**Hand-over after the visit to the bathroom-ware moulder**

They trim shower trays and wall panels by hand with routers. The work is dusty and slow, and the edges vary. They want a six-axis industrial robot arm on its own pedestal that carries a trimming spindle, with the spindle's hose looked after. Other moulders have asked for the same, so plan for 1,000 a year.

**Work**
- Payload 50 kg, reckoned at the tool face with all tooling included. Reach 2,050 mm from the vertical axis to the wrist centre.
- It works all the way round the pedestal. The cutter rolls at least 300° either way with its hose on.
- At least 150°/s on the three main axes and 220°/s at the wrist. The base swing reaches full speed within 0.5 s, loaded and stretched out.
- Longer, lighter tools will follow. Allow 150 N m about the two wrist axes behind the tool's roll, and 100 N m about the roll.
- It returns to a taught point within ±0.2 mm.

**Place**
- Fixture tables are 1,000 mm high, and the shoulder must stand above them.
- Floor space for the pedestal is 1.1 × 1.1 m.
- The robot is lifted off its pedestal for moves: 700 kg at most.
- Abrasive plastic dust, and washing down near the tool: wrist IP67, the rest IP54. Two shifts.

**Given**
- Tool face to ISO 9409-1-100-6-M8.
- Their air-cooled spindle: 17 kg, 18,000 rpm, body 110 mm square and 305 mm long, four M8 on 76 × 76 mm in one side.
- One hose, 33 mm outside, brings its power and air up from the floor.
- The control cabinet stands beside the cell and supplies 200 V servo power.

**Price**
Aim for a works cost of 25,000 euros with pedestal, without cabinet and spindle.

**Design reasoning**

**What full stretch asks of the shoulder**

The hardest case is the arm level with 50 kg on it. From shoulder to tool face is 2.073 m, so the load alone asks 490 N × 2.073 m = 1,016 N m of J2. With the links I estimate 3,135 N m at J2 and 1,198 N m at J3, still to be tested. These two numbers decide most of what follows: every kilogram at the elbow costs J2 another 9.81 × 0.87 = 8.5 N m.

**Sharing out the reach**

The shoulder stands 150 mm ahead of the vertical axis and the lower arm is 870 mm long. The forearm axis lies 170 mm above the elbow, with the wrist centre 1,016 mm along it. That gives 150 + 870 + √(170² + 1,016²) = 2,050 mm.

**Wrist motors behind the wrist, or in it**

Motors at the wrist would save two long shafts. But two 1 kW servos weigh 9.4 kg, and at 1.03 m they would add 95 N m to J3, which has 2 N m to spare. So all three wrist motors sit in the elbow, close to J3's axis. J5 is driven by a 40 mm tube inside the forearm, and J6 by a 20 mm hollow shaft inside that tube.

All three spur pairs have 75 mm centres. The wheels have 72, 62 and 56 teeth, smaller toward the motors, so at assembly each gear gets past those of the other axes. The closest pass, J5's pinion by J6's wheel, leaves 75 − 43.5 − 30 = 1.5 mm.

At the wrist a mitre pair drives J5's reducer. J6 takes a mitre pair, three spur gears in the fork's cheek and a second mitre pair. The J6 shaft turns at up to 2,550 rpm, against a first bending speed of about 4,200.

**Drives**

Each joint has a bought cycloidal reducer whose main bearings are also the joint's bearings; only J5 has one more, on the far side of the fork. A planetary gearbox with a separate slewing ring would be two things to align and seal.

J2 needs 3,135 N m from a 30 N m motor at 80 % efficiency, so a ratio of at least 131. For 150°/s from 4,000 rpm the ratio may be 160 at most. I take 135.

| Axis | Motor, N m | Ratio | Steady torque, N m |
|---|---|---|---|
| J1 | 22 | 121 | 1,960 |
| J2 | 30 | 135 | 3,136 |
| J3 | 12 | 131 | 1,200 |
| J4 | 4 | 80 | 255 |
| J5 | 4 | 93 | 298 |
| J6 | 4 | 55 | 170 |

The first three and J6 are limited by the reducer, the other two by the motor. J1 and J3 must let cables through their middles, so their motors stand beside the axis and drive hollow reducers through spur gears. J2 needs no hole, so its motor lies on the axis.

J1's torque lifts no weight and only has to turn the inertia, about 600 kg m² at full stretch by estimate. Its 4,900 N m peak gives 8.2 rad/s², so 175°/s (3.05 rad/s) takes 0.37 s.

**Iron up to the elbow, aluminium beyond**

Base, turret and lower arm are cast iron. An aluminium lower arm would relieve J2, but J1's peak twists the upright arm and leaves an estimated 75 MPa at the edge of its access window. I allow as-cast A356 only 45 MPa in its walls, and heat treatment would add cost. The iron's grade is still to be chosen, to bear those 75 MPa, and an estimated 90 MPa in the turret's corners, at every swing.

From the elbow housing outward the castings are A356. In iron, just the 416 mm straight barrel of the forearm (128 mm outside, 7 mm wall) would weigh 5 kg more and add 25 N m at J3. The payload bends that barrel to only about 6 MPa. The M10 screws that join these castings to each other reach two diameters deep and bear on hard washers.

**Stops that still allow a full circle**

A fixed lug on the turret, 32 mm wide, would meet a 40 mm post on the base 9.5° early on each side and spoil the full circle. So a pawl hangs from the turret and the post swings it 23° to either cheek, which ends travel at 181° each way. J1's peak puts 4,900 / (0.217 × cos 23°) = 24.5 kN on it. The pawl is the weak link and is replaced after a crash.

J2 lands on polyurethane: 7,840 N m / 0.19 m = 41 kN on the front buffer. J3 has a buffer on each side of a cast lug.

**Pedestal**

A taller base casting would put the height into the lifted weight. A welded pedestal does it with a 508 × 8 mm pipe, 540 mm high, and four gussets. J2's peak torque alone bends the pipe to 5 MPa. The mounting face is 597 mm up and the shoulder 1,162 mm. The 960 mm floor plate has eight anchor holes.

**Harness inside, hose outside**

The robot's own wires rise through a 62 mm pipe in J1, pass through a duct to the J2 axis, climb inside the lower arm and cross J3 through a 54 mm pipe. None of them passes J4. They lie loose in a braid and are clamped on both sides of each joint that they cross, so that each wire twists by itself.

The 33 mm hose could run through a hollow wrist, but both drive tubes would then have to go round it, and J4's reducer has a 36 mm bore. So it runs outside, where it can be changed quickly. A spring retractor on the elbow takes up 500 mm. Its spring has a rate of 0.53 N/mm and pulls with 60 N at rest and 325 N at full stroke.

The spindle hangs on a welded aluminium bracket. Together they take 21 kg of the 50.

**Making 1,000 a year**

- Castings are poured in sand. The forearm is wider inside than at either mouth, so a solid metal core could not be drawn out; a sand core breaks up. Seats and faces get 2 mm of stock or more.
- Spur gears are turned, hobbed, carburised and ground.
- Flat covers, bracket and pedestal plates are laser-cut, and the 25 mm mounting plate is plasma-cut; cable pipes, sleeves and bushes are turned.
- Servos, reducers, bearings, lip seals, mitre gears, buffers and hose clamps are bought. The three wrist axes use the same type of servo.

**Building and servicing it**

The J1 reducer goes into the upturned turret and the base onto both, with all screws driven from below. Then come J1's motor, the J2 reducer, lower arm, elbow and gear case. The forearm and wrist are built on a bench and enter as one unit. The J5 and J6 motors follow, so that one mesh is entered at a time. The harness, covers and hoods close it.

Each grease room has a fill plug and a vent. On J1 to J4 they lie on opposite sides of the reducer, so new grease drives out the old.

**Check against the brief**

- 50 kg at 2,050 mm: reach met. Payload not shown: the estimates, 3,135 of 3,136 N m at J2 and 1,198 of 1,200 N m at J3, leave no room for error. Both must be worked out again from weighed parts, and links lightened or larger drives chosen until there is a margin. Anything more hung on the arm comes off the payload.
- All round: met by the bare robot, ±180°. Whether the hose reaches round the turret to both ends must be worked out, then tested.
- Cutter roll with hose: met with the wrist unfolded, ±360° on J6, which draws all 500 mm of the retractor. Missed with the wrist folded right up: that takes 130 mm, and the other 370 mm allow about 370 / 500 × 360 = 266°. For 300° the retractor needs a stroke of at least 130 + 300 / 360 × 500 = 547 mm, so a longer tube, spring and hose loop; how much hose the wrist really draws must be measured first. Their extra weight must be saved elsewhere on the arm, as J2 has 1 N m to spare. The hose is not long enough for a full turn of J4 as well.
- Speeds: met, 175°/s on the main axes against 150 (J2 could do 4,000 × 6 / 135 = 178), 250°/s or more at the wrist against 220 (J5: 4,000 × 6 / 93 = 258).
- Swing in 0.5 s: 0.37 s by estimate, to be tested.
- Wrist moments: met, 255, 298 and 170 N m against 150, 150 and 100.
- ±0.2 mm: to be tested. Gear play behind the wrist reducers gives about 0.15 mm at the cutter in the worst pose; the reducers and the spur pairs of J1 and J3 add theirs.
- Shoulder height: met, 1,162 mm. Floor space: met, 960 mm square.
- Lifted mass: met, about 620 kg. That is 560 kg budgeted for the bare robot, 27 kg for tool and retractor, and 33 kg in reserve. Each of four M16 eyes takes 155 kg if they share evenly; two of them replace blanking screws for the lift. But two eyes may end up carrying it all, 310 kg each. On slings at 45° M12 eyes would bear only 240 kg; these bear 500 kg. The base is 14 mm thicker under the front pair, whose pockets leave 4 mm round the rings as they are screwed in.
- IP67 and IP54: lip seals, O-rings and gaskets are in place; to be tested.
- Two shifts: not shown. The life of reducers, seals, harness, hose and retractor in abrasive dust has to be calculated and proved by a long run.
- Tool face: met, six M8 on 100 mm, 63 mm recess, 125 mm rim. Spindle: met, four M8 on 76 × 76 mm. Hose: met, clamps and eyes for 33 mm. 200 V: met by all six servos.
- Cost: not costed, so the 25,000 euros are open; castings and bought parts must be priced before release. As-cast aluminium, sand castings, the shared servo and no second encoders on the joints serve it.

**Trade-offs and weak spots**

- The J1 and J2 stops are sized for drive peak, not for a loaded arm at full speed (½ × 600 × 3.05² = 2,800 J at J1). The controller must brake first. Only J3's stop is meant to catch its loaded arm: 480 J puts up to 55 kN on a buffer and 55 MPa into the lug. That is over the 45 MPa I allow as-cast A356, so the lug must be thickened, or shown to bear it in a crash, before release. J1 and J2 need energy-absorbing stops for the loaded arm too; their stroke and the strength of what carries them have to be worked out, then tested at full speed, and they may need more room in base and turret.
- With the arm laid back, the retractor meets turret or base before J3's range ends. Near the range ends the hose may bend more tightly than it should. Soft limits must keep out of both.
- The retractor's spring stops 12 mm short of solid, so its last stretch may be stiffer. The longer one must keep more room.
- Some dowels of the cable duct and tool flange may need fitting by hand. At 1,000 a year they must not, so the tolerances of their holes need working out.

The model that follows still has the 500 mm retractor and the J1 and J2 stops sized for drive peak. Both must change before release.

design.py (build123d, millimetres) builds the pieces and their assembly, and ends with product, the parts list, where each made piece names the folder of its shop programs. Its other words: bodies: what moves as one, the first standing still; joins: how the copies of a body hold; joints: a tree, each at 0 in the pose drawn; stops: copies that meet at the end of a range; couples: gears, screws, belts and cables; followers: pushed along until they touch; springs: their two ends; order: each copy with the way it comes from, and how far; show: about six seconds of the product at work; stands: false if it is held, hung or bolted down; mounted: what a wall, door or bench holds; pushed: stays until it is moved on; yearly: how many are made in a year; spec: the ratings, loads, sizes and flows of such a product; drives: what moves each axis; tools: tool points with their payload; harnesses: wires and cables with their ends, holds and runs, cut to length. Part 1 of 5:

FILE: design.py
"""Six-axis industrial robot, 50 kg at 2050 mm, on a pedestal, with a trimming spindle and a hose retractor.

Each link has its own axes: x forward, y to the robot's left, z up, origin on its joint.
Turned pieces are lists of (diameter, z); outlines are lists of corners, some with their own radius.
"""

from dataclasses import dataclass, replace
from functools import cache
from math import acos, cos, hypot, pi, radians, sin, sqrt, tan

from build123d import *


# ---------------------------------------------------------------- axes
J2_X, J2_Z, ARM, J4_Z, FOREARM, FLANGE_X = 150, 565, 870, 170, 1016, 175
POSE = {"J1": 0, "J2": -45, "J3": 21, "J4": 0, "J5": 105, "J6": 0}
# J3 is counted against the lower arm; with J2 it sweeps more than 440 degrees against the horizon.
# The controller ends each range; J1, J2 and J3 meet their stops a degree beyond it.
TRAVEL = {"J1": (-180, 180), "J2": (-90, 135), "J3": (-190, 80), "J4": (-360, 360), "J5": (-125, 125), "J6": (-360, 360)}
OVERRUN = 1
REDUCTION = {"J1": 39, "J2": 135, "J3": 41, "J4": 31, "J5": 57, "J6": 43}

# ---------------------------------------------------------------- standards and fits
STOCK, LEAD = 2, 0.8  # machining stock, lead-in
PRESS, K5, G6, H5 = 0.03, 0.01, 0.02, 0.005  # interference of a hub and of a ground seat; play of a ground seat and of a raceway
SLIP, PLAY = 0.04, 0.14  # play of a pilot in a bored seat, and in a milled one
PITCH = {4: 0.7, 5: 0.8, 6: 1, 8: 1.25, 10: 1.5, 12: 1.75, 16: 2, 20: 2.5}
TAP_DRILL = {4: 3.3, 5: 4.2, 6: 5, 8: 6.8, 10: 8.5, 12: 10.2, 16: 14, 20: 17.5}
CLEARANCE = {4: 4.5, 5: 5.5, 6: 6.6, 8: 9, 10: 11, 12: 13.5, 16: 17.5, 20: 24}
COUNTERBORE = {4: 8, 5: 10, 6: 11, 8: 15, 10: 18, 12: 20, 16: 26, 20: 42}
HEAD = {4: 7, 5: 8.5, 6: 10, 8: 13, 10: 16, 12: 18, 16: 24, 20: 30}
SOCKET = {4: 3, 5: 4, 6: 5, 8: 6, 10: 8, 12: 10, 16: 14, 20: 17}
WASHER = {6: (6.4, 12, 1.6), 8: (8.4, 16, 1.6), 10: (10.5, 20, 2), 20: (21, 37, 3)}  # ISO 7089, 300 HV
EARTH_WASHER = (6.4, 14, 1.5)  # DIN 6796, pressed flat
CIRCLIP = {13: (12.4, 1.1, 1, 2), 15: (14.3, 1.1, 1, 2.2), 32: (30.3, 1.6, 1.5, 3.6)}  # DIN 471 by shaft: the groove's root and width, the ring's thickness and height
BEARING = {"6000": (10, 26, 8), "6002": (15, 32, 9), "6808": (40, 52, 7), "6809": (45, 58, 7), "6815": (75, 95, 10), "6818": (90, 115, 13),
           "6902": (15, 28, 7), "6908": (40, 62, 12)}
NEEDLE_BEARING = (15.02, 21, 12)  # HK1512, inside its needles once the cup is pressed in; they roll on the hardened shaft itself
SEALS = {"J1 pipe seal": (70, 90, 10), "J3 pipe seal": (60, 80, 8), "Hub seal": (85, 100, 9), "Tube seal": (35, 72, 7), "Wrist seal": (50, 58, 4),
         "Shaft nose seal": (18, 24, 3), "Shaft tail seal": (15, 21, 3)}
CORD, GROOVE_W, GROOVE_H = 2, 2.65, 1.6  # O-rings are squeezed by a fifth
GASKET_T, GASKET_SQUEEZED = 1, 0.8  # under the sheet covers; the milled faces of cast covers and cases are closed with face sealant
DRILL_POINT = 0.3  # of the diameter
PINS = {"Tool pin": (8, 16), "Case pin": (8, 20), "Flange pin": (5, 12), "Duct pin": (6, 16)}
CASE_PIN_SUNK, DIAMOND_SHANK, DIAMOND_LAND, DIAMOND_WAIST = 11, 8.02, 1.6, 6  # the diamond pin's p6 shank, its lands, and its width along the line of the two pins
BUFFERS = {"J2 buffer": (63, 30, 12, 16), "Stop buffer": (50, 35, 8, 16)}  # diameter, height, the stud's thread and length
ZERO_MARK = (10, 8, 0.76)

# ---------------------------------------------------------------- pedestal
FLOOR_SIDE, FLOOR_T, ANCHOR_PITCH = 960, 19.05, 860
COLUMN_D, COLUMN_WALL, COLUMN_H = 508, 8, 540
GUSSET_T, GUSSET_TOP, GUSSET_FOOT = 12.7, 130, 360
TOP_L, TOP_W, TOP_T = 712, 624, 12.7
MOUNT_L, MOUNT_W, MOUNT_T = 680, 608, 25.4
PEDESTAL_X, MOUNT_PITCH, MOUNT_HOLE = 20, (628, 564), 22  # 120 kN a bolt: 175 MPa under its washers, and friction for six times J1's peak
BASE_Z = FLOOR_T + COLUMN_H + TOP_T + MOUNT_T

# ---------------------------------------------------------------- base
BASE_PLAN = [(240, 172), (184, 184), (166, 206), (162, 260), (-138, 260), (-146, 196), (-212, 196), (-220, 260), (-298, 260)]
BASE_FOOT = [(240, 232), (212, 261), (-299, 261)]
BASE_ROOF = [(270, -10), (270, 146), (185, 166)]
BASE_VALLEY = [(100, 180), (31, 120), (-28, 120), (-110, 180)]
BASE_HUMP = [(-304, 8), (-304, 195), (-215, 195), (-178, 160), (-178, 8)]
BASE_ROOM = [(224, 158), (148, 168), (146, 244), (-122, 244), (-126, 178), (-232, 178), (-236, 244), (-284, 244)]
BASE_VAULT = [(222, 156), (-284, 148)]
FOOT_X, FOOT_H, FOOT_PITCH, HUMP_W, BASE_H, BASE_CEILING = 15, 35, (388, 464), 336, 166, (104, 148)
BASE_BOSS = [(0, 130), (256, 130), (276, 150), (276, 174), (0, 174)]
J1_SEAT, J1_PIPE_SEAT, PANEL_X, PANEL_Z = 168, 152, -302, 102
PANEL, WINDOW, PANEL_T, SHEET_T, TERMINAL_T = (320, 168), (272, 136), 4.76, 3.04, 0.8
# The robot is slung from four eyes, with its centre of mass between them: 155 kg each, or 310 if two carry it all.
# The front pair then gives way to blanking screws; lugs under the roof give its threads their depth.
EYE_AT, EYE_SEAT, EYE_POCKET, EYE_POCKET_Z = [(-255, 228), (118, 226)], 150, (68, 98), 138
EYE_LUGS = [(64, 64, (EYE_AT[1][0], side * EYE_AT[1][1])) for side in (1, -1)]
FOOT_RELIEFS, RELIEF_H = [(40, 270, (254, 0)), (270, 40, (FOOT_X, 275)), (270, 40, (FOOT_X, -275))], 6
POST_BOSS, OUTLET_RIB, CLIP_LUG = (76, -46, STOCK), (24, 70, (0, -140)), (24, 34, (-68, 118))
BATTERY_AT, SOCKET_AT, AIR_PORT_AT = (62, -14), [(-98, 0), (-22, 0)], [(124, 39), (124, -39)]  # on the panel
# Two heavy-duty housings of size 24B, each for six modules: cut-out 36 x 112, M4 on 32 x 130.
SOCKET_CUTOUT, SOCKET_PITCH, SOCKET_BODY, SOCKET_FLANGE, SOCKET_H, SOCKET_BACK, MODULE_W = (36, 112), (32, 130), (43, 118), (45, 140), 27, 8, 14.7
BATTERY, PLUG_L = (76, 76, 72), 148

# ---------------------------------------------------------------- turret
TURRET_SEAT, DECK_Z, J1_MOTOR_Z, J1_MOTOR_ANGLE, J1_MOTOR_TURN = 262, 338, 340, 248, 203
TABLE = [(20, 260), (205, 260), (205, 279, 10), (185, 289, 16), (178, DECK_Z, 16), (20, DECK_Z)]  # half its section
J1_ROOM = [(0, 250), (284, 250), (284, 274), (292, 280), (292, 318), (76, 318), (76, 356), (0, 356)]
# The cowl roofs the cable bore on the arm's side, so that its throat opens only into the motor bay
J1_COWL, J1_THROAT = [(0, 336), (104, 336), (102, 364), (74, 391), (38, 425), (0, 430)], [(0, 350), (76, 350), (76, 364), (54, 385), (12, 420), (0, 420)]
# A hollow buttress and a haunch tie the J2 barrel to the table's rim. J1's peak tilts it 0.9 mrad, with 60 MPa in the wall and 90 in its corners
BUTTRESS = [(330, [(56, -10), (182, -10), (146, -90), (106, -142), (56, -142)]), (470, [(60, -10), (182, -10), (168, -46), (148, -84), (60, -84)])]
BUTTRESS_ROOM = [(346, [(36, -34), (146, -34), (128, -78), (100, -112), (36, -112)]), (392, [(36, -34), (146, -34), (136, -66), (114, -94), (36, -94)])]
HAUNCH, HAUNCH_LEVELS = [(0, 326), (66, 326), (26, 348, 40), (19, 392), (0, 392)], [(44, 0), (158, 0), (170, 5)]
WALL = [(-196, 290), (-245, 362), (-322, 424), (-305, 464), (-305, 594), (-115, 655), (-26, 655), (36, 761, 120), (264, 761, 120),
        (346, 620, 120), (346, 500, 120), (196, 290)]
WALL_LEVELS = [(-25, 0), (-4, 1), (22, 30)]
# A rib grows out of the rear wall's top and rolls off into its back edge: x, z of the wall's edge, y of the crest and of the hollow under it
BROW = [(-104, 657, 19, 16), (-135, 649, 33, 21), (-175, 636, 44, 23), (-220, 621, 50, 24), (-255, 610, 51, 24), (-277, 603, 44, 19), (-291, 598, 26, 8), (-299, 595, 0, -4)]
DISH = [(-200, 344), (-268, 430), (-268, 564), (-112, 616), (-48, 616), (-40, 490), (44, 400), (44, 344)]
J2_BARREL = [(0, -24), (362, -24), (370, -20), (372, 24), (332, 24), (326, 44), (306, 66), (258, 88), (0, 88)]
J2_ROOM = [(0, -40), (318, -40), (318, 3), (278, 3), (278, 58), (252, 60), (250, 69), (108, 70), (108, 110), (0, 110)]
J2_FACE, J2_MOTOR_Y = 45, -100
TUNNEL_AT, TUNNEL, TUNNEL_R, TUNNEL_BORE, TUNNEL_END = (-72, 368), (96, 80), 20, (56, 42), 230
# The cable tunnel starts with the section of the duct's tail and spreads into table and wall.
# y, and how far it has grown there: backward at its top, backward at its foot, forward, down, up, and in the radius of its shoulder
TUNNEL_FLARE = [(TUNNEL_END + STOCK, 0, 0, 0, 0, 0, 0), (200, 1, 2, 1, 1, 0, 1), (170, 2, 4, 2, 3, 0, 2), (140, 3, 10, 3, 9, 0, 4), (110, 3, 31, 4, 21, 0, 7),
                (80, 5, 54, 5, 28, 0, 10), (56, 13, 64, 6, 30, 1, 14), (39, 26, 66, 7, 30, 3, 20), (29, 44, 65, 9, 30, 7, 28), (24, 66, 64, 12, 30, 16, 38),
                (21, 94, 64, 16, 30, 34, 50)]
TUNNEL_THROAT = [(TUNNEL_END + 12, 0), (110, 6), (56, 16), (0, 40)]  # y, and how far the bore has grown backward
LID = [(-116, 422), (-116, 552), (-78, 552), (-2, 422)]
LID_MOUTH = [(-96, 444), (-96, 526), (-84, 526, 4), (-38, 444)]
LID_Y, RIM_PCD, RIM_ANGLES = 26, 390, (36, 50, 64, 78, 92)
TUNNEL_PITCH, TUNNEL_PINS, TUNNEL_SCREWS, WALL_HOLE = (62, 50), (36, 4), [(-94, 88), (-94, 178)], (-166, 28, 356)
# J1's swinging stop: a pawl hangs at the turret's front, and a post on the base's back pushes it over to one cheek or the other.
# The drive's peak puts 25 kN on it and 200 MPa in it. In a crash it bends over the cheek's heel at 44 kN, with 200 MPa at most in the iron, and is replaced.
PAWL_X, PAWL_Z, PAWL_L, PAWL_W, PAWL_EYE, PAWL_T = 207, 328, 112, 32, 42, 19.05
PAWL_SWING, PAWL_HEEL, CHEEK_RELIEF = 23, 56, 11
PAWL_CHEEKS, CHEEK_LEVELS = [(150, 263), (231, 263), (231, 298), (212, 316), (150, 316)], [(-100, 8), (-86, 0), (86, 0), (100, 8)]
PIVOT = [(0, -22), (14, -22), (16, -21), (16, -1.2), (20 - SLIP, 0), (20 - SLIP, 30), (30, 30), (30, 43), (28, 44), (0, 44)]
PIVOT_SUNK, POST_X, POST_D, POST_SEAT, POST_SUNK = 10, -218, 40, 193, 35
STOP_POST = [(0, 0), (38, 0), (POST_D + 0.05, 2), (POST_D + 0.05, 74), (34, 77), (0, 77)]
# J2's stops stand on lugs of the turret: leaning forward the arm lands on a round buffer, with 41 kN at the drive's peak;
# leaning back, a dog on its inner face meets a pad above the lid, with 34 kN and 75 MPa in the lug.
FRONT_LANDING, FRONT_LUG = (116, 72, 190), [(0, -40), (72, -40), (66, 0), (0, 0)]
STOP_PAD, STOP_PAD_AT, STOP_PAD_PITCH, REAR_LUG, REAR_LUG_Y = (60, 38, 22), (-82, 46, 587), 36, (64, 31), (-6, 65)
DOG, DOG_W = [(0, -5), (-26, -5), (-44, 22), (-44, 38), (-24, 38), (-16, 28), (0, 28)], 60  # behind its landing
HOOD_Y, HOOD_WALL, BIG_HOOD_WALL, HOOD_FLANGE, HOOD_FOOT = -25, 5, 7, 9, 345
HOOD_REAR = [(-25, [(-196, 320), (-286, 436), (-286, 580), (-112, 636), (198, 636), (198, 320)]),
             (-306, [(-154, 320), (-178, 436), (-178, 590), (-60, 630), (60, 630), (60, 320)])]
HOOD_DOME = [(-25, 352, 150), (-100, 340, 136), (-393, 226, 40)]  # y, width, corner radius
SHELF, SHELF_T = [(-222, -14), (-164, -313), (64, -313), (212, -14)], 10  # the floor under the hood
FOOT_SEAL, FOOT_SEAL_T = [(-218, -26, 3), (-161, -310, 18), (62, -310, 18), (202, -26, 3), (186, -26, 3), (53, -295), (-149, -295), (-203, -26, 3)], 10

# ---------------------------------------------------------------- cable duct
DUCT = [(216, 585, 40), (184, 632, 40), (116, 626, 30), (-77, 410, 30), (-122, 410), (-122, 326), (26, 326, 60), (198, 512, 40)]
DUCT_SEAM, DUCT_TOP, DUCT_WALL, DUCT_MOUTH, DUCT_R, DUCT_EDGE = 272, 304, 6, 84, TUNNEL_R + 2, 12
DUCT_CROWN = [(-132, 240), (-132, 271), (-84, DUCT_TOP, 90), (135, DUCT_TOP, 240), (235, 284), (235, 240)]  # from above: the lid falls toward tunnel and hub
# Each screw of the lid stands in a scallop: x, z, and the way that it opens.
DUCT_SCALLOPS = [(115, 610, 138), (18, 502, 138), (-66, 408, 138), (-78, 335, 270), (40, 355, 317), (108, 428, 317), (180, 506, 317), (198, 592, 34)]
DUCT_SCREWS, SCALLOP_W = [row[:2] for row in DUCT_SCALLOPS], 17
HUB_END = 226
DUCT_BUSH = [(80, -14), (83, -14), (85, -12), (85, -3), (104, -3), (104, 0), (DUCT_MOUTH + 0.1, 0), (DUCT_MOUTH + 0.1, 6), (83, 7), (81, 7), (76, 5), (73, 1),
             (73, -8), (76, -12)]

# ---------------------------------------------------------------- lower arm
BEAM = [(108, 90, 68, 190, 18), (290, 90, 68, 190, 18), (480, 89, 100, 190, 19), (640, 88, 100, 190, 20), (742, 113, 114, 190, 10),
        (ARM, 113, 114, 190, 6)]  # z, half width, y from, y to, bevel
FLARE = [(10, 148, 66, 118, 10), (112, 131, 66, 166, 26), (310, 86, 76, 184, 20)]
ARM_WALL, ARM_FACE, J3_FACE = 9, 192, 116
ARM_DISC = [(0, 38), (296, 38), (302, 44), (302, 84), (290, 108), (276, 114), (0, 114)]
ARM_HUB = [(0, 70), (130, 70), (122, 200), (116, HUB_END + STOCK), (0, HUB_END + STOCK)]
HUB_RIB, HUB_RIB_T, HUB_RIB_ANGLES = [(84, 54), (172, 54), (116, 128), (84, 128)], 14, (120, 240)
ARM_HEAD = [(0, 110), (222, 110), (228, 116), (228, 182), (220, 190), (0, 190)]
ARM_POCKET = [(44, 50), (44, 104), (84, 96), (120, 44), (124, -10), (108, -50), (60, -24), (66, 14)]
ARM_LOW_POCKET = [(20, -64), (50, -44), (98, -72), (72, -104), (26, -126)]
POCKET_FLOOR, HEAD_FLOOR = 76, 136
HEAD_ROOM_D, HEAD_MOUTH_D = 176, 158  # the head is cored wider under its mouth, which spares J2 the weight
ELBOW_PAD = [(108, 738, 10), (108, ARM + 108, 106)]
ELBOW_COVER = [(72, 741, 8), (106, 800, 8), (106, ARM + 106, 104)]
ELBOW_COVER_SCREWS = [(31, 961), (84, 905), (96, 812), (62, 753)]
ELBOW_SPARE, ELBOW_PLUG = (94, 756), (-60, 902)
SHOULDER_COVER, SHOULDER_Z, SHOULDER_PITCH = (146, 152, 30), 193, (122, 128)
# The window under that cover has round ends and a thick rim inside, which lead the arm's twist round it
ARM_WINDOW, ARM_WINDOW_R, ARM_RIM, ARM_RIM_T, ARM_RIM_TAPER = (100, 124), 45, (164, 164), 22, 48

# ---------------------------------------------------------------- elbow
SEAM_Z, SEAM_SLOPE, ELBOW_FRONT, ELBOW_RIGHT, J3_CASE_Y, J3_MOTOR_Y = 218, 35, 80, -142, 55, -32
ELBOW_SIDE = [(100, -56), (40, -108), (-180, -100), (-222, -62), (-250, 60), (100, 310)]
ELBOW_CHEEK, ELBOW_SIDE_HOLES = [(100, 70), (100, 310), (-180, 120), (-120, 50)], [(x, z) for x in (26, 48) for z in (165, 190)]
ELBOW_ROOM = [(66, -50), (30, -94), (-172, -88), (-210, -56), (-232, 50), (-200, 120), (66, 300)]
ELBOW_LOFT = [(66, 150), (66, 300), (-120, 160), (-96, 122), (-40, 146)]
ELBOW_PORT = [(36, -40), (10, -74), (-180, -74), (-200, -54), (-200, 54), (-182, 72), (10, 72), (36, 44)]
J3_BARREL = [(0, 6), (268, 6), (266, 53), (260, 57), (0, 57)]
PINION_PAD = [(-90, 48), (-166, 44), (-174, -16), (-150, -62), (-90, -62)]
SEAM_FLANGE = [(130, -144), (130, 96), (-225, 96), (-296, 56), (-296, -144)]
SEAM_MOUTH = [(130, -122), (130, 75), (-150, 75), (-224, 4), (-224, -122)]
SEAM_SCREWS = [(36, 88), (-28, 88), (-136, 88), (-166, 88), (-196, 88), (-262, 40), (-262, -100), (-136, -136), (-28, -136), (36, -136)]
FRONT = [(-144, 28), (2, 28), (2, 110, 4), (100, 110), (96, 190), (96, 306), (-96, 306), (-144, 262)]
FRONT_MOUTH = [(-96, 57), (5, 57), (5, 150), (75, 150), (75, 320), (-120, 320), (-120, 148), (-96, 130)]
FRONT_SCREWS = [(-131, 232), (-131, 160), (-128, 70), (-70, 42), (-14, 42), (85, 238)]
FRONT_PINS, LUG_SCREW = [(85, 185), (-128, 115)], (87, 124)  # a round dowel beside J4 and the stop, a diamond pin across from it
ELBOW_HOOD = [(-2, -236, 132, -129, 82), (90, -142, 2, -126, 80), (100, -128, -14, -118, 72)]  # above the seam: height, from and to along it, y from and to
MOTOR_COVER_Y, MOTOR_COVER_SCREWS = -280, [(46, -54), (-60, -87), (-160, -87), (-214, 0), (-130, 86), (-30, 86), (48, 52)]
GEAR_CASE = [(-84, 72), (-14, 72), (74, 214), (68, 287), (-24, 287), (-112, 232), (-112, 150)]
GEAR_CASE_NOSE = [(0, 96), (140, 96), (144, 108), (194, 125), (208, 146), (208, 167), (0, 167)]
GEAR_CASE_FLANGE, GEAR_ROOM_X, J4_CASE_X, RETRACTOR_Z = 98, 98, 165, 310
WRIST_MOTOR_ANGLE, WHEEL_X, WHEEL_W = {"J4": 230, "J5": 150, "J6": 70}, {"J4": 135, "J5": 118, "J6": 101}, 12
# J3's stop catches the loaded arm from full speed, 480 J: a buffer gives half its height, under 55 kN at most, with 55 MPa of bending in the lug.
J3_STOP_R, J3_STOP_ANGLE, J3_STOP, J3_NOTCH, J3_BUFFER_Y = 160, 35, (54, 48), (74, 80, -10), 141
J3_STOP_ROOT = [(-4, 40, 40, (0, 0)), (58, 70, 80, (12, 0)), (96, 80, 104, (9, 16)), (100, 80, 80, (8, 8)), (104, 80, 64, (8, 3)),
                (109, 76, 54, (9, 1)), (115, 72, J3_STOP[1], (9, 0)), (167, *J3_STOP, (0, 0))]  # y, length, thickness, middle
# A web ties the root to flange and nose, and a slot along its neutral plane lets it freeze sound
J3_STOP_WEB, J3_STOP_SLOT = [(90, 110), (128, 84), (172, 84), (172, 168), (90, 168)], (60, 18, (65, 6))
HOOD_GAP, HOOD_SEAL_T = 2, 3
HOOD_SEAL = [(-134, 275), (-134, 299), (87, 299), (87, 275), (75, 275), (75, 286.5), (-122, 286.5), (-122, 275)]

# ---------------------------------------------------------------- forearm and wrist
J4_FACE, WRIST_FACE = 230, 843
FOREARM_SKIN = [(0, 228), (172, 228), (172, 290), (166, 295), (134, 297), (128, 304), (128, 720), (120, 760), (106, 800), (106, 814), (118, 826), (0, 826)]
FOREARM_ROOM = [(0, 220), (57, 220), (57, 262), (106, 282), (114, 304), (114, 718), (106, 758), (91, 800), (72, 816), (72, 855), (0, 855)]
FOREARM_PADS, PAD_Z, WRIST_SQUARE, WRIST_PITCH = (345, 700), 68, 124, 100
WRIST_NECK = [(0, 0), (80, 0), (80, 76), (88, 118), (100, 152), (104, 160), (0, 160)]
WRIST_BARREL = [(0, -52), (144, -52), (144, -32), (138, -27), (92, -27), (84, -22), (84, 42), (71, 52), (0, 52)]
CHEEK, CHEEK_R = [(-52, 0), (-18, 50), (114, 50), (142, 0), (114, -50), (-18, -50)], 10
CHEEK_Y, GEAR_FLOOR, SLEEVE_Y, FORK_SEAL_Y, FORK_BEARING_Y = (52, 86), 65, 50, 53.5, 58
GEAR_POCKET = (-31, 115.5, 62, 22)  # from, to, width, corner: it ends 3.5 short of the J6 reducer's face
CHEEK_SCREWS = [(-39, 0), (-12, 40), (48, 40), (108, 40), (129, 0), (108, -40), (48, -40), (-12, -40)]
FORK_BLOCK = [(52, 0, 20), (98, 62), (121, 62, 2), (121, -62, 2), (98, -62)]
FORK_RING = [(-92, 92, 91), (36, 92, 90), (118, 56), (118, -56), (36, -92, 90), (-92, -92, 91)]
J5_FACE, J5_CASE_Y, J6_FACE, J6_CASE_X, CROSS_X = -46, -74, 160, 119, 90
J5_SPIGOT = 80  # of the J5 carrier; its seat and the fork bearing's sleeve are bored in line
WRIST_CAP = [(0, 16), (151, 16), (151, 0), (184, 0), (184, 5), (182, 6), (155, 6), (155, 17), (149, 20), (0, 20)]
# The tool face is ISO 9409-1-100-6-M8: rim 125 h8, recess 63 H7, pin hole 8 H7.
TOOL_FLANGE = [(104, 0), (104, -2.2), (105.6, -3), (125, -3), (125, 14), (123, 15), (64.6, 15), (63, 14.2), (63, 8), (40, 8), (40, 0)]
# J5 is driven by a tube, and J6 by a shaft inside it: drawn tubes with turned ends welded in, all along x. Both are located at the wrist,
# right behind their mitre gears, and float in their other bearings. Each seat and seal track is larger than all that its ring passes
TUBE, SHAFT = (40, 2, 280, 820), (20, 2.5, 172, 950)  # diameter, wall, from, to
TUBE_GEAR_D, TUBE_WHEEL_D, SHAFT_D, SHAFT_WHEEL_D = 36, 32, 15, 13
TUBE_SEAT, SHAFT_SEAT, PIN_SEAT, SEAT_40, SEAT_45, NEEDLE_SEAT = TUBE_GEAR_D + K5, SHAFT_D + K5, 10 + K5, 40 + K5, 45 + K5, 21 - 2 * K5
TUBE_NOSE = [(22, 810), (34.9, 810), (35.9, 810.5), (35.9, 820), (40, 820), (40, 834), (47, 835), (50, 838), (50, 847.5), (49, 848), (SEAT_45, 848),
             (SEAT_45, 855), (43.5, 857), (43.5, 953), (SEAT_40, 953), (SEAT_40, 959), (39, 959.8), (TUBE_SEAT, 959.8), (TUBE_SEAT, 985), (35, 986),
             (29, 986), (28, 985.5), (28, 979), (25, 979), (24, 978.5), (24, 974.5), (22, 974.5)]
TUBE_TAIL = [(22.4, 114), (31, 114), (TUBE_WHEEL_D - G6, 114.5), (TUBE_WHEEL_D - G6, 130), (34.4, 130), (34.4, 234), (35, 236), (35, 247), (39, 247),
             (SEAT_40, 248), (SEAT_40, 260), (45, 260), (45, 264), (40, 267), (40, 280), (35.9, 280), (35.9, 289.5), (34.9, 290), (18, 290), (18, 152),
             (NEEDLE_SEAT, 152), (NEEDLE_SEAT, 136), (21.4, 135), (21.4, 114.5)]
SHAFT_NOSE = [(0, 942), (13.9, 942), (14.9, 942.5), (14.9, 950), (20, 950), (20, 968), (18, 970), (18, 978), (17, 979), (SHAFT_SEAT, 979),
              (SHAFT_SEAT, 1002.5), (14, 1003), (0, 1003)]
SHAFT_TAIL = [(0, 89), (8, 89), (10 - G6, 91), (10 - G6, 98), (12, 98), (SHAFT_WHEEL_D - G6, 98.5), (SHAFT_WHEEL_D - G6, 113), (14.6, 113), (14.6, 131),
              (SHAFT_D - H5, 133), (SHAFT_D - H5, 156), (16.6, 156), (16.6, 158), (20, 164), (20, 172), (14.9, 172), (14.9, 179.5), (13.9, 180), (0, 180)]
TUBE_BEARING_X, NOSE_BEARING_X, SHAFT_BEARING_X, NEEDLE_X, TAIL_BEARING_X = 248, (848, 953), 979, 136, 89
CARTRIDGE = [(59.6, 0), (82.4, 0), (84 - PLAY, LEAD), (84 - PLAY, 5), (72 - SLIP, 5), (72 - SLIP, 24), (61, 29), (61, 121), (59, 122),
             (53, 122), (52, 121.5), (52, 115), (49, 115), (49, 20), (55, 19), (55, 17.1), (58, 17.1), (58, LEAD)]
PIN_HOLE, SLEEVE_HOLE = 16, 44
PIN_ROOT, SLEEVE_ROOT = PIN_HOLE + 0.05, SLEEVE_HOLE + 0.07  # still tight in warm aluminium
# The sleeve's collar stops on the casting and is the track of the fork's seal. Its lower seat is bored wide by what the press closes it.
SLEEVE = [(33, 30), (42.4, 30), (SLEEVE_ROOT, 30.8), (SLEEVE_ROOT, SLEEVE_Y), (50, SLEEVE_Y), (50, 57), (48.6, FORK_BEARING_Y), (SEAT_45, FORK_BEARING_Y),
          (SEAT_45, 65.2), (44, 66), (33, 66), (32, 65.5), (32, 57), (28, 57), (28, 39), (32 + SLIP, 39), (32 + SLIP, 30.5)]
CROSS_SHAFT = [(0, 13), (14, 13), (SHAFT_SEAT, 13.5), (SHAFT_SEAT, 39), (19, 39), (19, 57), (SHAFT_SEAT, 57), (SHAFT_SEAT, 66), (SHAFT_D - G6, 66),
               (SHAFT_D - G6, 82.5), (14, 83), (0, 83)]
IDLER_PIN = [(0, 55.5), (15, 55.5), (PIN_ROOT, 56), (PIN_ROOT, 65), (19, 65), (19, 67), (14, 67), (14, 70), (PIN_SEAT, 70), (PIN_SEAT, 78.5),
             (9, 79), (0, 79)]
WRIST_GEAR_Y = 68
SHIMS = {"Large shim": (36.1, 45, 2), "Small shim": (15.1, 21, 2)}  # picked to set each mesh
MITRE = {30: (10, TUBE_GEAR_D, 48, 29, 52), 20: (8, SHAFT_D, 30, 16, 28)}  # module 2, by teeth: face, bore, hub, front, back

# ---------------------------------------------------------------- tool
BRACKET_T, SIDE_T, BRACKET_W = 12.7, 7.94, 150
SPINDLE_NOSE, SPINDLE_TILT, SPINDLE_SIDE, SPINDLE_L, COWL_D, COWL_L = (542, 30), 24, 110, 305, 164, 80
SPINDLE_FOOT, BRACKET_Z = (-138, 34), (-60, 82)
BRACKET_WINDOWS = [[(206, 20), (288, 20), (288, 66), (206, 65)], [(308, 20), (424, 20), (446, 69), (308, 67)],
                   [(206, -42), (288, -42), (288, 0), (206, 0)], [(308, -42), (396, -42), (415, 0), (308, 0)]]
GUIDE_X, GUIDE_AT, GUIDE = 228, (102, -116), [(-86, -60), (80, -60), (136, -84), (136, -150), (70, -182), (-86, -110)]
SPINDLE_ROTOR = [(0, -280), (30, -280), (30, -240), (60, -240), (60, -60), (45, -60), (45, 30), (56, 30), (56, 42), (34, 50), (34, 92),
                 (50, 92), (50, 112), (40, 118), (16, 118), (16, 80), (0, 80)]
CUTTER = [(0, 80), (16, 80), (16, 262), (20, 264), (20, 282), (0, 284)]
FLUTE, FLUTES = [(6, -0.7), (12, 0.4), (12, 10), (5.2, 8.8), (7, 4)], 6

# ---------------------------------------------------------------- hose retractor
RETRACTOR_AT, RETRACTOR_TILT, RETRACTOR_D, RETRACTOR_WALL, RETRACTOR_L, STROKE = (-312, 456), 3, 90, 3, 660, 500
DECK_T, WEB_T, DECK_SLOT, WEB_SLOT, TIE_SLOT, DECK_PITCH = 9.53, 9.53, (78, 49), (288, 318), (20, 14), 104
HOSE_D, GRIP_D, RING_D, RING_W, RING_NOSE = 33, 32, 66, 32, 44  # the clamps' rubber liners squeeze the hose
DECK = [(156, -64), (156, 64), (60, 64), (-120, -50), (-120, -110), (-62, -190), (-20, -180), (40, -64)]
DECK_WINDOW = [(-74, -56), (-8, -90), (64, -38), (46, 20)]
DECK_CLAMP_AT, DECK_CLAMP_TURN = (-55, -135), 20  # turned outward, so that the hose hangs clear of the forearm's sweep
GLIDE_H, GLIDE_W, GLIDE_D, GLIDE_BORE, GLIDE_FOOT = 40, 40, 70, 54, (98, 30)
EYE_PAD, EYE_PAD_X, EYE_PAD_R, EYE_PAD_ROLL, EYE_RISE = (100, 34), 760, 65, 20, 32  # on the far side of the forearm
STAND_T, STAND_EYE_AT, STAND_EYE_TILT, STAND_CLAMP_AT, STAND_SCREWS_X = 12.7, (-205, 170), 15, (150, 90), (-170, -60, 50, 160)
STAND = [(-190, -24), (198, -24), (198, 110), (102, 110), (40, 30), (-130, 30), (-202, 223, 15), (-234, 214, 15), (-190, 20)]
WEB_SEAM_X = (316, 20)
WEB = [(72, RETRACTOR_Z + DECK_T), (220, RETRACTOR_Z + DECK_T), (268, 301), (310, 301), (335, 400)]
CAP_D, CAP_BORE, SLIDER_D = 102, 90.4, 83.2  # with play for the drawn, welded and painted tube
REAR_CAP = [(84, -18), (98, -18), (CAP_D, -16), (CAP_D, 18), (92, 18), (CAP_BORE, 17.2), (CAP_BORE, 0), (68, 0), (68, -2), (70, -8), (76, -14)]
CAP_WELL_D, CAP_WELL = 84.5, 20  # the spring reaches beyond the tube into the front cap
FRONT_CAP = [(86, -38), (96, -38), (CAP_D, -35), (CAP_D, 26), (92, 26), (CAP_BORE, 25.2), (CAP_BORE, 0), (CAP_WELL_D + 1, 0), (CAP_WELL_D, -0.5),
             (CAP_WELL_D, -CAP_WELL), (73, -CAP_WELL), (73, -CAP_WELL - 2)]
BAND, BAND_AT = (RETRACTOR_D, 96, 12), 310
SPRING_SEAT = [(68, 0), (80, 0), (SLIDER_D, 2), (SLIDER_D, 39.2), (81.6, 40), (69, 40), (69, 53), (67, 54), (51, 54), (RING_NOSE + 1, 50),
               (RING_NOSE + 1, RING_W), (RING_D + 1, RING_W), (RING_D + 1, 0.5)]
STOP_SLEEVE_L = 106 + CAP_WELL
STOP_SLEEVE = [(66, 0), (SLIDER_D, 0), (SLIDER_D, 3), (69, 3), (69, STOP_SLEEVE_L - 1), (67, STOP_SLEEVE_L), (61, STOP_SLEEVE_L), (59, STOP_SLEEVE_L - 1),
               (59, 64), (62, 62), (62, 2)]
SPRING_D, SPRING_WIRE, SPRING_AT, SPRING_FITTED, SPRING_FREE, SPRING_COILS = 80, 4.8, 40, 617 + CAP_WELL, 750, 24  # 60 to 325 N


@dataclass(frozen=True)
class Key:
    """DIN 6885 parallel key with round (A) or square (B) ends, and the depths of its keyways."""
    form: str
    width: int
    height: int
    length: int
    in_shaft: float
    in_hub: float


KEY_5, KEY_8, KEY_10 = Key("A", 5, 5, 16, 3, 2.3), Key("A", 8, 7, 25, 4, 3.3), Key("A", 10, 8, 25, 5, 3.3)
# Square ends bear over the whole length of the short hubs: 90 MPa at most at the motors' peak. The hollow shafts take the low form.
SHAFT_KEY, TUBE_KEY = Key("B", 5, 5, 10, 3, 2.3), Key("B", 8, 5, 10, 3.1, 2.1)
KEY_NAME = {KEY_5: "Key 5", KEY_8: "Key 8", KEY_10: "Key 10", SHAFT_KEY: "Shaft key", TUBE_KEY: "Tube key"}


@dataclass(frozen=True)
class Motor:
    """AC servo motor with brake and encoder; z runs along the shaft from the flange's face."""
    side: float
    length: float
    flange: float
    pilot: float
    pcd: float
    screw: int
    shaft: float
    reach: float
    key: Key
    cap: tuple
    end_screw: int
    washer_t: float  # the end washer bridges the pinion's bore, and clamps the pinion to the shaft's shoulder


LARGE = Motor(174, 205, 18, 114.3, 200, 12, 32, 38, KEY_10, (90, 38), 8, 7)
LONG = replace(LARGE, length=242)
MEDIUM = Motor(130, 200, 14, 110, 145, 8, 24, 55, KEY_8, (80, 36), 8, 7)
SMALL = Motor(90, 148, 10, 80, 100, 6, 14, 24, KEY_5, (56, 28), 5, 4)
SHOULDER = 5  # of every motor's shaft


@dataclass(frozen=True)
class Gear:
    """Spur gear: its turned blank, the stretch that has teeth, its bore, its key, and the play of its mesh."""
    module: float
    teeth: int
    span: tuple
    bore: float
    key: Key
    blank: tuple
    backlash: float = 0.08


def wheel(module, teeth, width, bore, key=None, dish=None):
    tip = module * (teeth + 2)
    web = dish[1] if dish else width
    top = [(dish[0] + 8, width), (dish[0], web)] if dish else []
    return Gear(module, teeth, (0, width), bore, key, ((bore + 1, 0), (tip - 1, 0), (tip, 0.5), (tip, width - 0.5), (tip - 1, width), *top,
                                                       (bore + 1, web), (bore, web - 0.5), (bore, 0.5)))


def pinion(module, teeth, motor, end, width, hub, recess):
    tip, floor = module * (teeth + 2), motor.reach + 1
    return Gear(module, teeth, (end - width, end), motor.shaft, motor.key,
                ((motor.shaft + 1, SHOULDER), (hub, SHOULDER), (hub, end - width), (tip, end - width), (tip, end - 1), (tip - 2, end),
                 (recess, end), (recess, floor), (motor.shaft, floor), (motor.shaft, SHOULDER + 0.5)))


J1_WHEEL, J1_PINION = wheel(2.5, 112, 24, 95, dish=(240, 12)), pinion(2.5, 36, LARGE, 51, 26, 54, 44)
J3_WHEEL, J3_PINION = wheel(2, 96, 18, 80, dish=(160, 10)), pinion(2, 30, MEDIUM, 75, 20, 42, 34)
# The wrist's wheels get smaller toward the motors, so that each passes the other axes' pinions without touching them.
J4_WHEEL, J5_WHEEL = wheel(1.5, 72, WHEEL_W, 45, TUBE_KEY), wheel(1.5, 62, WHEEL_W, TUBE_WHEEL_D, TUBE_KEY)
J6_WHEEL = wheel(1.5, 56, WHEEL_W, SHAFT_WHEEL_D, SHAFT_KEY)
J4_PINION, J5_PINION, J6_PINION = (pinion(1.5, teeth, SMALL, x + WHEEL_W + 1 - ELBOW_FRONT, 14, 28, 21) for teeth, x in zip((28, 38, 44), WHEEL_X.values()))
# All centres are fixed by pilots, and each mesh has the play for their float. J4's lie within 0.16, which leaves 0.03 to 0.27 of its 0.15.
J1_WHEEL, J1_PINION = (replace(gear, backlash=0.1) for gear in (J1_WHEEL, J1_PINION))
J4_WHEEL, J4_PINION = (replace(gear, backlash=0.15) for gear in (J4_WHEEL, J4_PINION))
PAIRS = {"J1": (J1_WHEEL, J1_PINION), "J3": (J3_WHEEL, J3_PINION), "J4": (J4_WHEEL, J4_PINION), "J5": (J5_WHEEL, J5_PINION), "J6": (J6_WHEEL, J6_PINION)}
WRIST_GEAR = wheel(1.5, 30, WHEEL_W, SHAFT_D, SHAFT_KEY)
IDLER = Gear(1.5, 30, (0, WHEEL_W), 26, 0, ((23, 0), (47, 0), (48, 0.5), (48, 11.5), (47, 12), (27, 12), (26, 11.5), (26, 2), (23, 2)))
J1_PIPE = [(66, 0), (98.4, 0), (100 - PLAY, LEAD), (100 - PLAY, 6), (72 - PLAY, 6), (72 - PLAY, 28), (70, 31), (70, 194), (67, 198), (64, 198), (62, 196), (62, 2)]
J3_PIPE = [(58, -5), (90, -5), (90, 0), (62 - PLAY, 0), (62 - PLAY, 32), (60, 35), (60, 134), (57.6, 137), (55.6, 137), (54, 135), (54, -3)]

# Cycloidal reducers: z runs from the output face toward the motor. Case, carrier and input of each.
J1_BEARING_Z, J3_BEARING_Z = 149.5, 94.5  # shoulders of the hollow inputs; the centre gears' bearings stand on them, 0.5 off their housings' floors
J4_BORE = 46  # of the J4 carrier: a tube anvil passes it and backs the input while the wheel is pressed on
J1_REDUCER = ([(250.1, 7), (343, 7), (345, 9), (345, 94), (290 - PLAY, 94), (290 - PLAY, 101), (288, 102), (250.1, 102), (250.1, 72), (232.1, 72),
               (232.1, 30), (250.1, 30)],
              [(74, 0), (248, 0), (250 - PLAY, 1), (250 - PLAY, 29.95), (232, 29.95), (232, 72.05), (250, 72.05), (250, 102), (90.1, 102), (90.1, 90.05),
               (104.1, 90.05), (104.1, 75.95), (72, 75.95), (72, 2)],
              [(73, 76), (104, 76), (104, 90), (90, 90), (90, 106), (150, 106), (150, 122), (J1_WHEEL.bore - G6, 122), (J1_WHEEL.bore - G6, J1_BEARING_Z - LEAD),
               (J1_WHEEL.bore - 1, J1_BEARING_Z), (90 - G6, J1_BEARING_Z), (90 - G6, 162), (88, 163), (73, 163)])
J2_REDUCER = ([(245.1, 8), (284, 8), (284, 23), (325, 23), (325, 51), (284 - PLAY, 51), (284 - PLAY, 99), (282, 100), (245.1, 100), (245.1, 80),
               (232.1, 80), (232.1, 36), (245.1, 36)],
              [(0, 0), (243, 0), (245 - PLAY, 1), (245 - PLAY, 35.95), (232, 35.95), (232, 80.05), (245, 80.05), (245, 110), (48.1, 110), (48.1, 62.05),
               (60.1, 62.05), (60.1, 39.95), (0, 39.95)],
              [(0, 40), (60, 40), (60, 62), (48, 62), (48, 139), (33, 139), (32, 138), (32, 105), (0, 105)])
J3_REDUCER = ([(176.1, 7), (244, 7), (246, 8), (246, 61), (204 - PLAY, 61), (204 - PLAY, 66), (202, 67), (176.1, 67), (176.1, 48), (164.1, 48),
               (164.1, 26), (176.1, 26)],
              [(64, 0), (174, 0), (176 - PLAY, 1), (176 - PLAY, 25.95), (164, 25.95), (164, 48.05), (176, 48.05), (176, 61), (76.1, 61), (76.1, 52.05),
               (88.1, 52.05), (88.1, 39.95), (62, 39.95), (62, 2)],
              [(63, 40), (88, 40), (88, 52), (76, 52), (76, 62), (128, 62), (128, 74), (J3_WHEEL.bore - G6, 74), (J3_WHEEL.bore - G6, J3_BEARING_Z - LEAD),
               (J3_WHEEL.bore - 1, J3_BEARING_Z), (75 - G6, J3_BEARING_Z), (75 - G6, 104), (73, 105), (63, 105)])

J4_REDUCER = ([(124.1, 17), (168, 17), (168, 50), (202, 50), (202, 65), (150 - PLAY, 65), (150 - PLAY, 70), (148, 71), (124.1, 71), (124.1, 52),
               (112.1, 52), (112.1, 30), (124.1, 30)],
              [(J4_BORE, -5), (98, -5), (100 - SLIP, -4), (100 - SLIP, 0), (168, 0), (168, 16), (124, 16), (124, 29.95), (112, 29.95), (112, 52.05),
               (124, 52.05), (124, 70), (46.1, 70), (46.1, 50.05), (56.1, 50.05), (56.1, 37.95), (J4_BORE, 37.95)],
              [(36, 38), (56, 38), (56, 50), (46, 50), (46, 73), (54, 73), (54, 83), (45 + PRESS, 83), (45 + PRESS, 98.5), (44, 99), (36, 99)])
J5_REDUCER = ([(134.1, 7), (148, 7), (150 - PLAY, 8), (150 - PLAY, 28), (180, 28), (180, 38), (150, 38), (150, 52), (0, 52), (0, 48.05), (134.1, 48.05), (134.1, 38),
               (124.1, 38), (124.1, 20), (134.1, 20)],
              [(52, -5), (J5_SPIGOT - 2, -5), (J5_SPIGOT - G6, -4), (J5_SPIGOT - G6, 0), (132, 0), (134 - PLAY, 1), (134 - PLAY, 19.95), (124, 19.95),
               (124, 38.05), (134, 38.05), (134, 48), (30.1, 48), (30.1, 40.05), (56.1, 40.05), (56.1, 25.95), (44.1, 25.95), (44.1, 10), (52, 10)],
              [(0, -16.5), (35, -16.5), (TUBE_GEAR_D - G6, -16), (TUBE_GEAR_D - G6, 8), (44, 8), (44, 26), (56, 26), (56, 40), (30, 40), (30, 48), (0, 48)])
J6_REDUCER = ([(104.1, 4), (134, 4), (138, 6), (138, 41), (90 - SLIP, 41), (90 - SLIP, 44), (88, 45), (52, 45), (52, 38), (104.1, 38), (104.1, 28),
               (96.1, 28), (96.1, 18), (104.1, 18)],
              [(0, 0), (102, 0), (104 - SLIP, 1), (104 - SLIP, 17.95), (96, 17.95), (96, 28.05), (104, 28.05), (104, 37), (20.1, 37), (20.1, 24.05),
               (30.1, 24.05), (30.1, 11.95), (0, 11.95)],
              [(0, 12), (30, 12), (30, 24), (20, 24), (20, 42), (SHAFT_D - G6, 42), (SHAFT_D - G6, 56.5), (14, 57), (0, 57)])
CASE, CARRIER, INPUT = range(3)
# O-rings of the reducers: the part that has the groove, bore of the ring, z, and the way that the face looks (0: round a pilot)
REDUCER_RINGS = {"J1 case": (CASE, 296, 94, 1), "J1 outer": (CARRIER, 230, 0, -1), "J1 inner": (CARRIER, 110, 0, -1), "J2 case": (CASE, 280, 58, 0),
                 "J2 carrier": (CARRIER, 116, 0, -1), "J3 case": (CASE, 208, 61, 1), "J4 case": (CASE, 164, 65, 1), "J4 carrier": (CARRIER, 120, 0, -1),
                 "J5 carrier": (CARRIER, 90, 0, -1), "J6 case": (CASE, 108, 41, 1)}
ROD_RINGS = {"J1 cable pipe": (68, 23), "J3 cable pipe": (58, 27), "Bearing cartridge": (68, 14)}  # bore of the ring, z
# Where the grease leaves a reducer's output face. A hollow dowel there lines it up with the hole in the casting; on the dry faces an O-ring lies round it.
OUTLET_AT = {"J1": Pos(0, -100), "J2": Pos(60, -74), "J3": Pos(ELBOW_PLUG[0], ELBOW_PLUG[1] - ARM), "J4": Pos(-22, -37, -5)}
OUTLET_SLEEVE, OUTLET_PROUD, OUTLET_RING, DRY_FACES = (6.5, 8, 12), 4, 12, ("J1", "J2", "J3")


# ================================================================ sketches and features
X, Y, Z = Vector(1, 0, 0), Vector(0, 1, 0), Vector(0, 0, 1)
FLIP = Rot(180, 0, 0)
UPWARD, DOWNWARD = (Align.CENTER, Align.CENTER, Align.MIN), (Align.CENTER, Align.CENTER, Align.MAX)


def frame(at, z, x=None):
    return Plane(at, x_dir=x or (Y if abs(Vector(z).X) > 0.9 else X), z_dir=z).location


def across_x(x):
    return Plane.YZ.offset(x)


def across_y(y):
    return Plane.XZ.offset(-y)


def across_z(z):
    return Plane.XY.offset(z)


def polar(radius, angle):
    return radius * cos(radians(angle)), radius * sin(radians(angle))


def circle(pcd, angles, z=0, flip=False):
    """Places on a bolt circle."""
    return [Pos(*polar(pcd / 2, a), z) * (FLIP if flip else Pos()) for a in angles]


def oblong(length, width, at=(0, 0)):
    return [(at[0] + i * length / 2, at[1] + j * width / 2) for i, j in ((1, -1), (1, 1), (-1, 1), (-1, -1))]


def both(corners, axis):
    """Half an outline and its mirror image, in which that coordinate changes sign."""
    return corners + [tuple(-v if k == axis else v for k, v in enumerate(c)) for c in reversed(corners)]


def outline(corners, radius, inset=0):
    """A polygon with rounded corners, its sides moved inward by inset."""
    points = [Vector(c[0], c[1]) for c in corners]
    sense = 1 if sum(a.cross(b).Z for a, b in zip(points, points[1:] + points[:1])) > 0 else -1
    arcs = []
    for k, point in enumerate(points):
        before, after = (point - points[k - 1]).normalized(), (points[(k + 1) % len(points)] - point).normalized()
        half, convex = acos(before.dot(after)) / 2, sense * (1 if before.cross(after).Z > 0 else -1)
        r = max((corners[k][2] if len(corners[k]) > 2 else radius) - convex * inset, 2)
        inward = (after - before).normalized()
        corner = point + inward * (convex * inset / cos(half))
        arcs.append((corner - before * (r * tan(half)), corner + inward * (r / cos(half) - r), corner + after * (r * tan(half))))
    edges = [e for k, arc in enumerate(arcs) for e in (Edge.make_line(arcs[k - 1][2], arc[0]), Edge.make_three_point_arc(*arc))]
    return Face(Wire(edges))


def section(steps):
    """Half the section of a turned shape."""
    return Face(Wire.make_polygon([(d / 2, 0, z) for d, z in steps]))


def turned(steps, place=Pos()):
    with BuildPart() as shape:
        revolve(section(steps), Axis.Z)
    return place * shape.part


def boss(d, z0, z1, place=Pos()):
    return turned([(0, z0), (d, z0), (d, z1), (0, z1)], place)


def lofted(sections, ease=(0, 0)):
    """A ruled body through sections, with a radius on the edges of its first and last face."""
    with BuildPart() as shape:
        loft(sections, ruled=True)
        for end, radius in zip((sections[0], sections[-1]), ease):
            if radius:
                fillet(min(shape.faces(), key=lambda f: (f.center() - end.center()).length).edges(), radius)
    return shape.part


def slab(across, corners, radius, levels, ease=(0, 0)):
    """One outline carried through levels (coordinate, inset), which give it draft and bevels."""
    return lofted([across(at) * outline(corners, radius, inset) for at, inset in levels], ease)


@dataclass
class Holes:
    """Drilled holes; each place lies on the work with z pointing out of it."""
    places: list
    d: float
    depth: float
    tap: int = 0
    thread: float = 0
    flat: bool = False
    ream: bool = False

    def cutters(self):
        mouth = [(self.tap, 0), (self.tap, -self.thread), (self.d, -self.thread)] if self.tap else [(self.d, 0)]
        tool = turned([(0, 0), *mouth, (self.d, -self.depth), (0, -self.depth - (0 if self.flat else DRILL_POINT * self.d))])
        return [place * tool for place in self.places]


@dataclass
class Seat:
    """A round milled seat or face: place is the middle of its floor. mouth: the height of its lead-in, if something fits it."""
    place: Location
    d: float
    height: float
    mouth: float = 0

    def cutters(self):
        wide = self.d + 2 * LEAD
        side = [(self.d, self.mouth - LEAD), (wide, self.mouth), (0, self.mouth)] if self.mouth else [(self.d, self.height), (0, self.height)]
        return [turned([(0, 0), (self.d, 0), *side], self.place)]


@dataclass
class Flat:
    """A milled face or pocket: place is the middle of its floor."""
    place: Location
    length: float
    width: float
    height: float = 2 * STOCK
    radius: float = 10

    def cutters(self):
        return [self.place * Solid.extrude(outline(oblong(self.length, self.width), self.radius), Z * self.height)]


@dataclass
class Shoulder:
    """The back of a flange, faced in to the diameter d: place lies on it, with z pointing into the flange."""
    place: Location
    d: float
    width: float

    def cutters(self):
        return [turned([(self.d, 0), (2 * self.d, 0), (2 * self.d, -self.width), (self.d, -self.width)], self.place)]


@dataclass
class Groove:
    """For an O-ring of bore d: in a face at z that looks to that side, or round a pilot with its middle at z."""
    d: float
    z: float
    side: int = 0
    width = GROOVE_W

    @property
    def root(self):
        return self.d + 2 * (CORD - GROOVE_H)

    def cutters(self):
        corners = ((-GROOVE_W, 0), (GROOVE_W, 0), (GROOVE_W, GROOVE_H), (-GROOVE_W, GROOVE_H))
        return [turned([(self.d + CORD + w, self.z - self.side * h) if self.side else (self.root + 2 * h, self.z + w / 2) for w, h in corners])]


@dataclass
class ClipGroove:
    """For the circlip of a shaft d, on that side of a hub's face."""
    d: int
    face: float
    side: int

    def __post_init__(self):
        self.root, self.width = CIRCLIP[self.d][:2]
        self.z, self.place = self.face + self.side * self.width / 2, frame((0, 0, self.face), Z * self.side)

    def cutters(self):
        return [turned([(self.root, 0), (self.d + 1, 0), (self.d + 1, self.width), (self.root, self.width)], self.place)]


def fit(place, d, depth):
    """A seat with a lead-in, sunk from the face at place."""
    return Seat(place * Pos(0, 0, -depth), d, depth, depth)


def tapped(places, size, thread):
    return Holes(places, TAP_DRILL[size], thread + 2 * PITCH[size], size, thread)


def spot_faced(places, d, height=2 * STOCK):
    return Holes([place * Pos(0, 0, height) for place in places], d, height, flat=True)


@dataclass
class Bolts:
    """Screws of one joint; each place lies on the tapped face with z toward the head. washer: the thickness of a hard washer under it."""
    size: int
    length: float
    grip: float
    places: list
    washer: float = 0

    def on(self, place):
        return replace(self, places=[place * p for p in self.places])

    def on_washers(self):
        return replace(self, washer=WASHER[self.size][2])

    def heads(self):
        return [p * Pos(0, 0, self.grip) for p in self.places]

    def tapped(self):
        return tapped(self.places, self.size, round(self.length - self.grip - self.washer + 2 * PITCH[self.size]))

    def clear(self):
        return Holes(self.heads(), CLEARANCE[self.size], self.grip + 0.5)

    def sunk(self, height):
        return spot_faced(self.heads(), WASHER[self.size][1] + 1 if self.washer else COUNTERBORE[self.size], height)


def machine(features):
    """Cuts seats, faces and holes from the part that is being built."""
    for feature in features:
        add(feature.cutters(), mode=Mode.SUBTRACT)


def keyway_length(key):
    return key.length + key.width * (key.form == "B")


def key_place(d, key, z):
    return frame((d / 2 - key.in_shaft, 0, z), X, Z)


def keyway(d, key, z):
    """The closed keyway of a shaft along z, on its +x side."""
    with BuildPart() as slot:
        with BuildSketch(Plane(key_place(d, key, z))):
            SlotOverall(keyway_length(key), key.width)
        extrude(amount=key.in_shaft + 5)
    return slot.part


def hub_keyway(d, key):
    return Solid.make_box(d / 2 + key.in_hub, key.width, 400, Plane((0, -key.width / 2, -200)))


# ================================================================ where things sit, in the axes of their links
def centres(wheel_, pinion_):
    return wheel_.module * (wheel_.teeth + pinion_.teeth) / 2


def on_y(points, y, way):
    return [frame((x, y, z), Y * way) for x, z in points]


J1_UNIT = Pos(0, 0, J1_SEAT)
J1_MOTOR = frame((*polar(centres(J1_WHEEL, J1_PINION), J1_MOTOR_ANGLE), J1_MOTOR_Z), -Z, polar(1, J1_MOTOR_TURN))
J2_LEFT, J2_RIGHT = frame((J2_X, 0, J2_Z), Y), frame((J2_X, 0, J2_Z), -Y)
J2_UNIT, J2_OUTPUT = J2_RIGHT * Pos(0, 0, -J2_FACE), frame((0, J2_FACE, 0), -Y)
J2_MOTOR = frame((J2_X, J2_MOTOR_Y, J2_Z), Y, -Z)
LEFT, RIGHT, AHEAD, ASTERN = frame((0, 0, 0), Y), frame((0, 0, 0), -Y), frame((0, 0, 0), X), frame((0, 0, 0), -X)
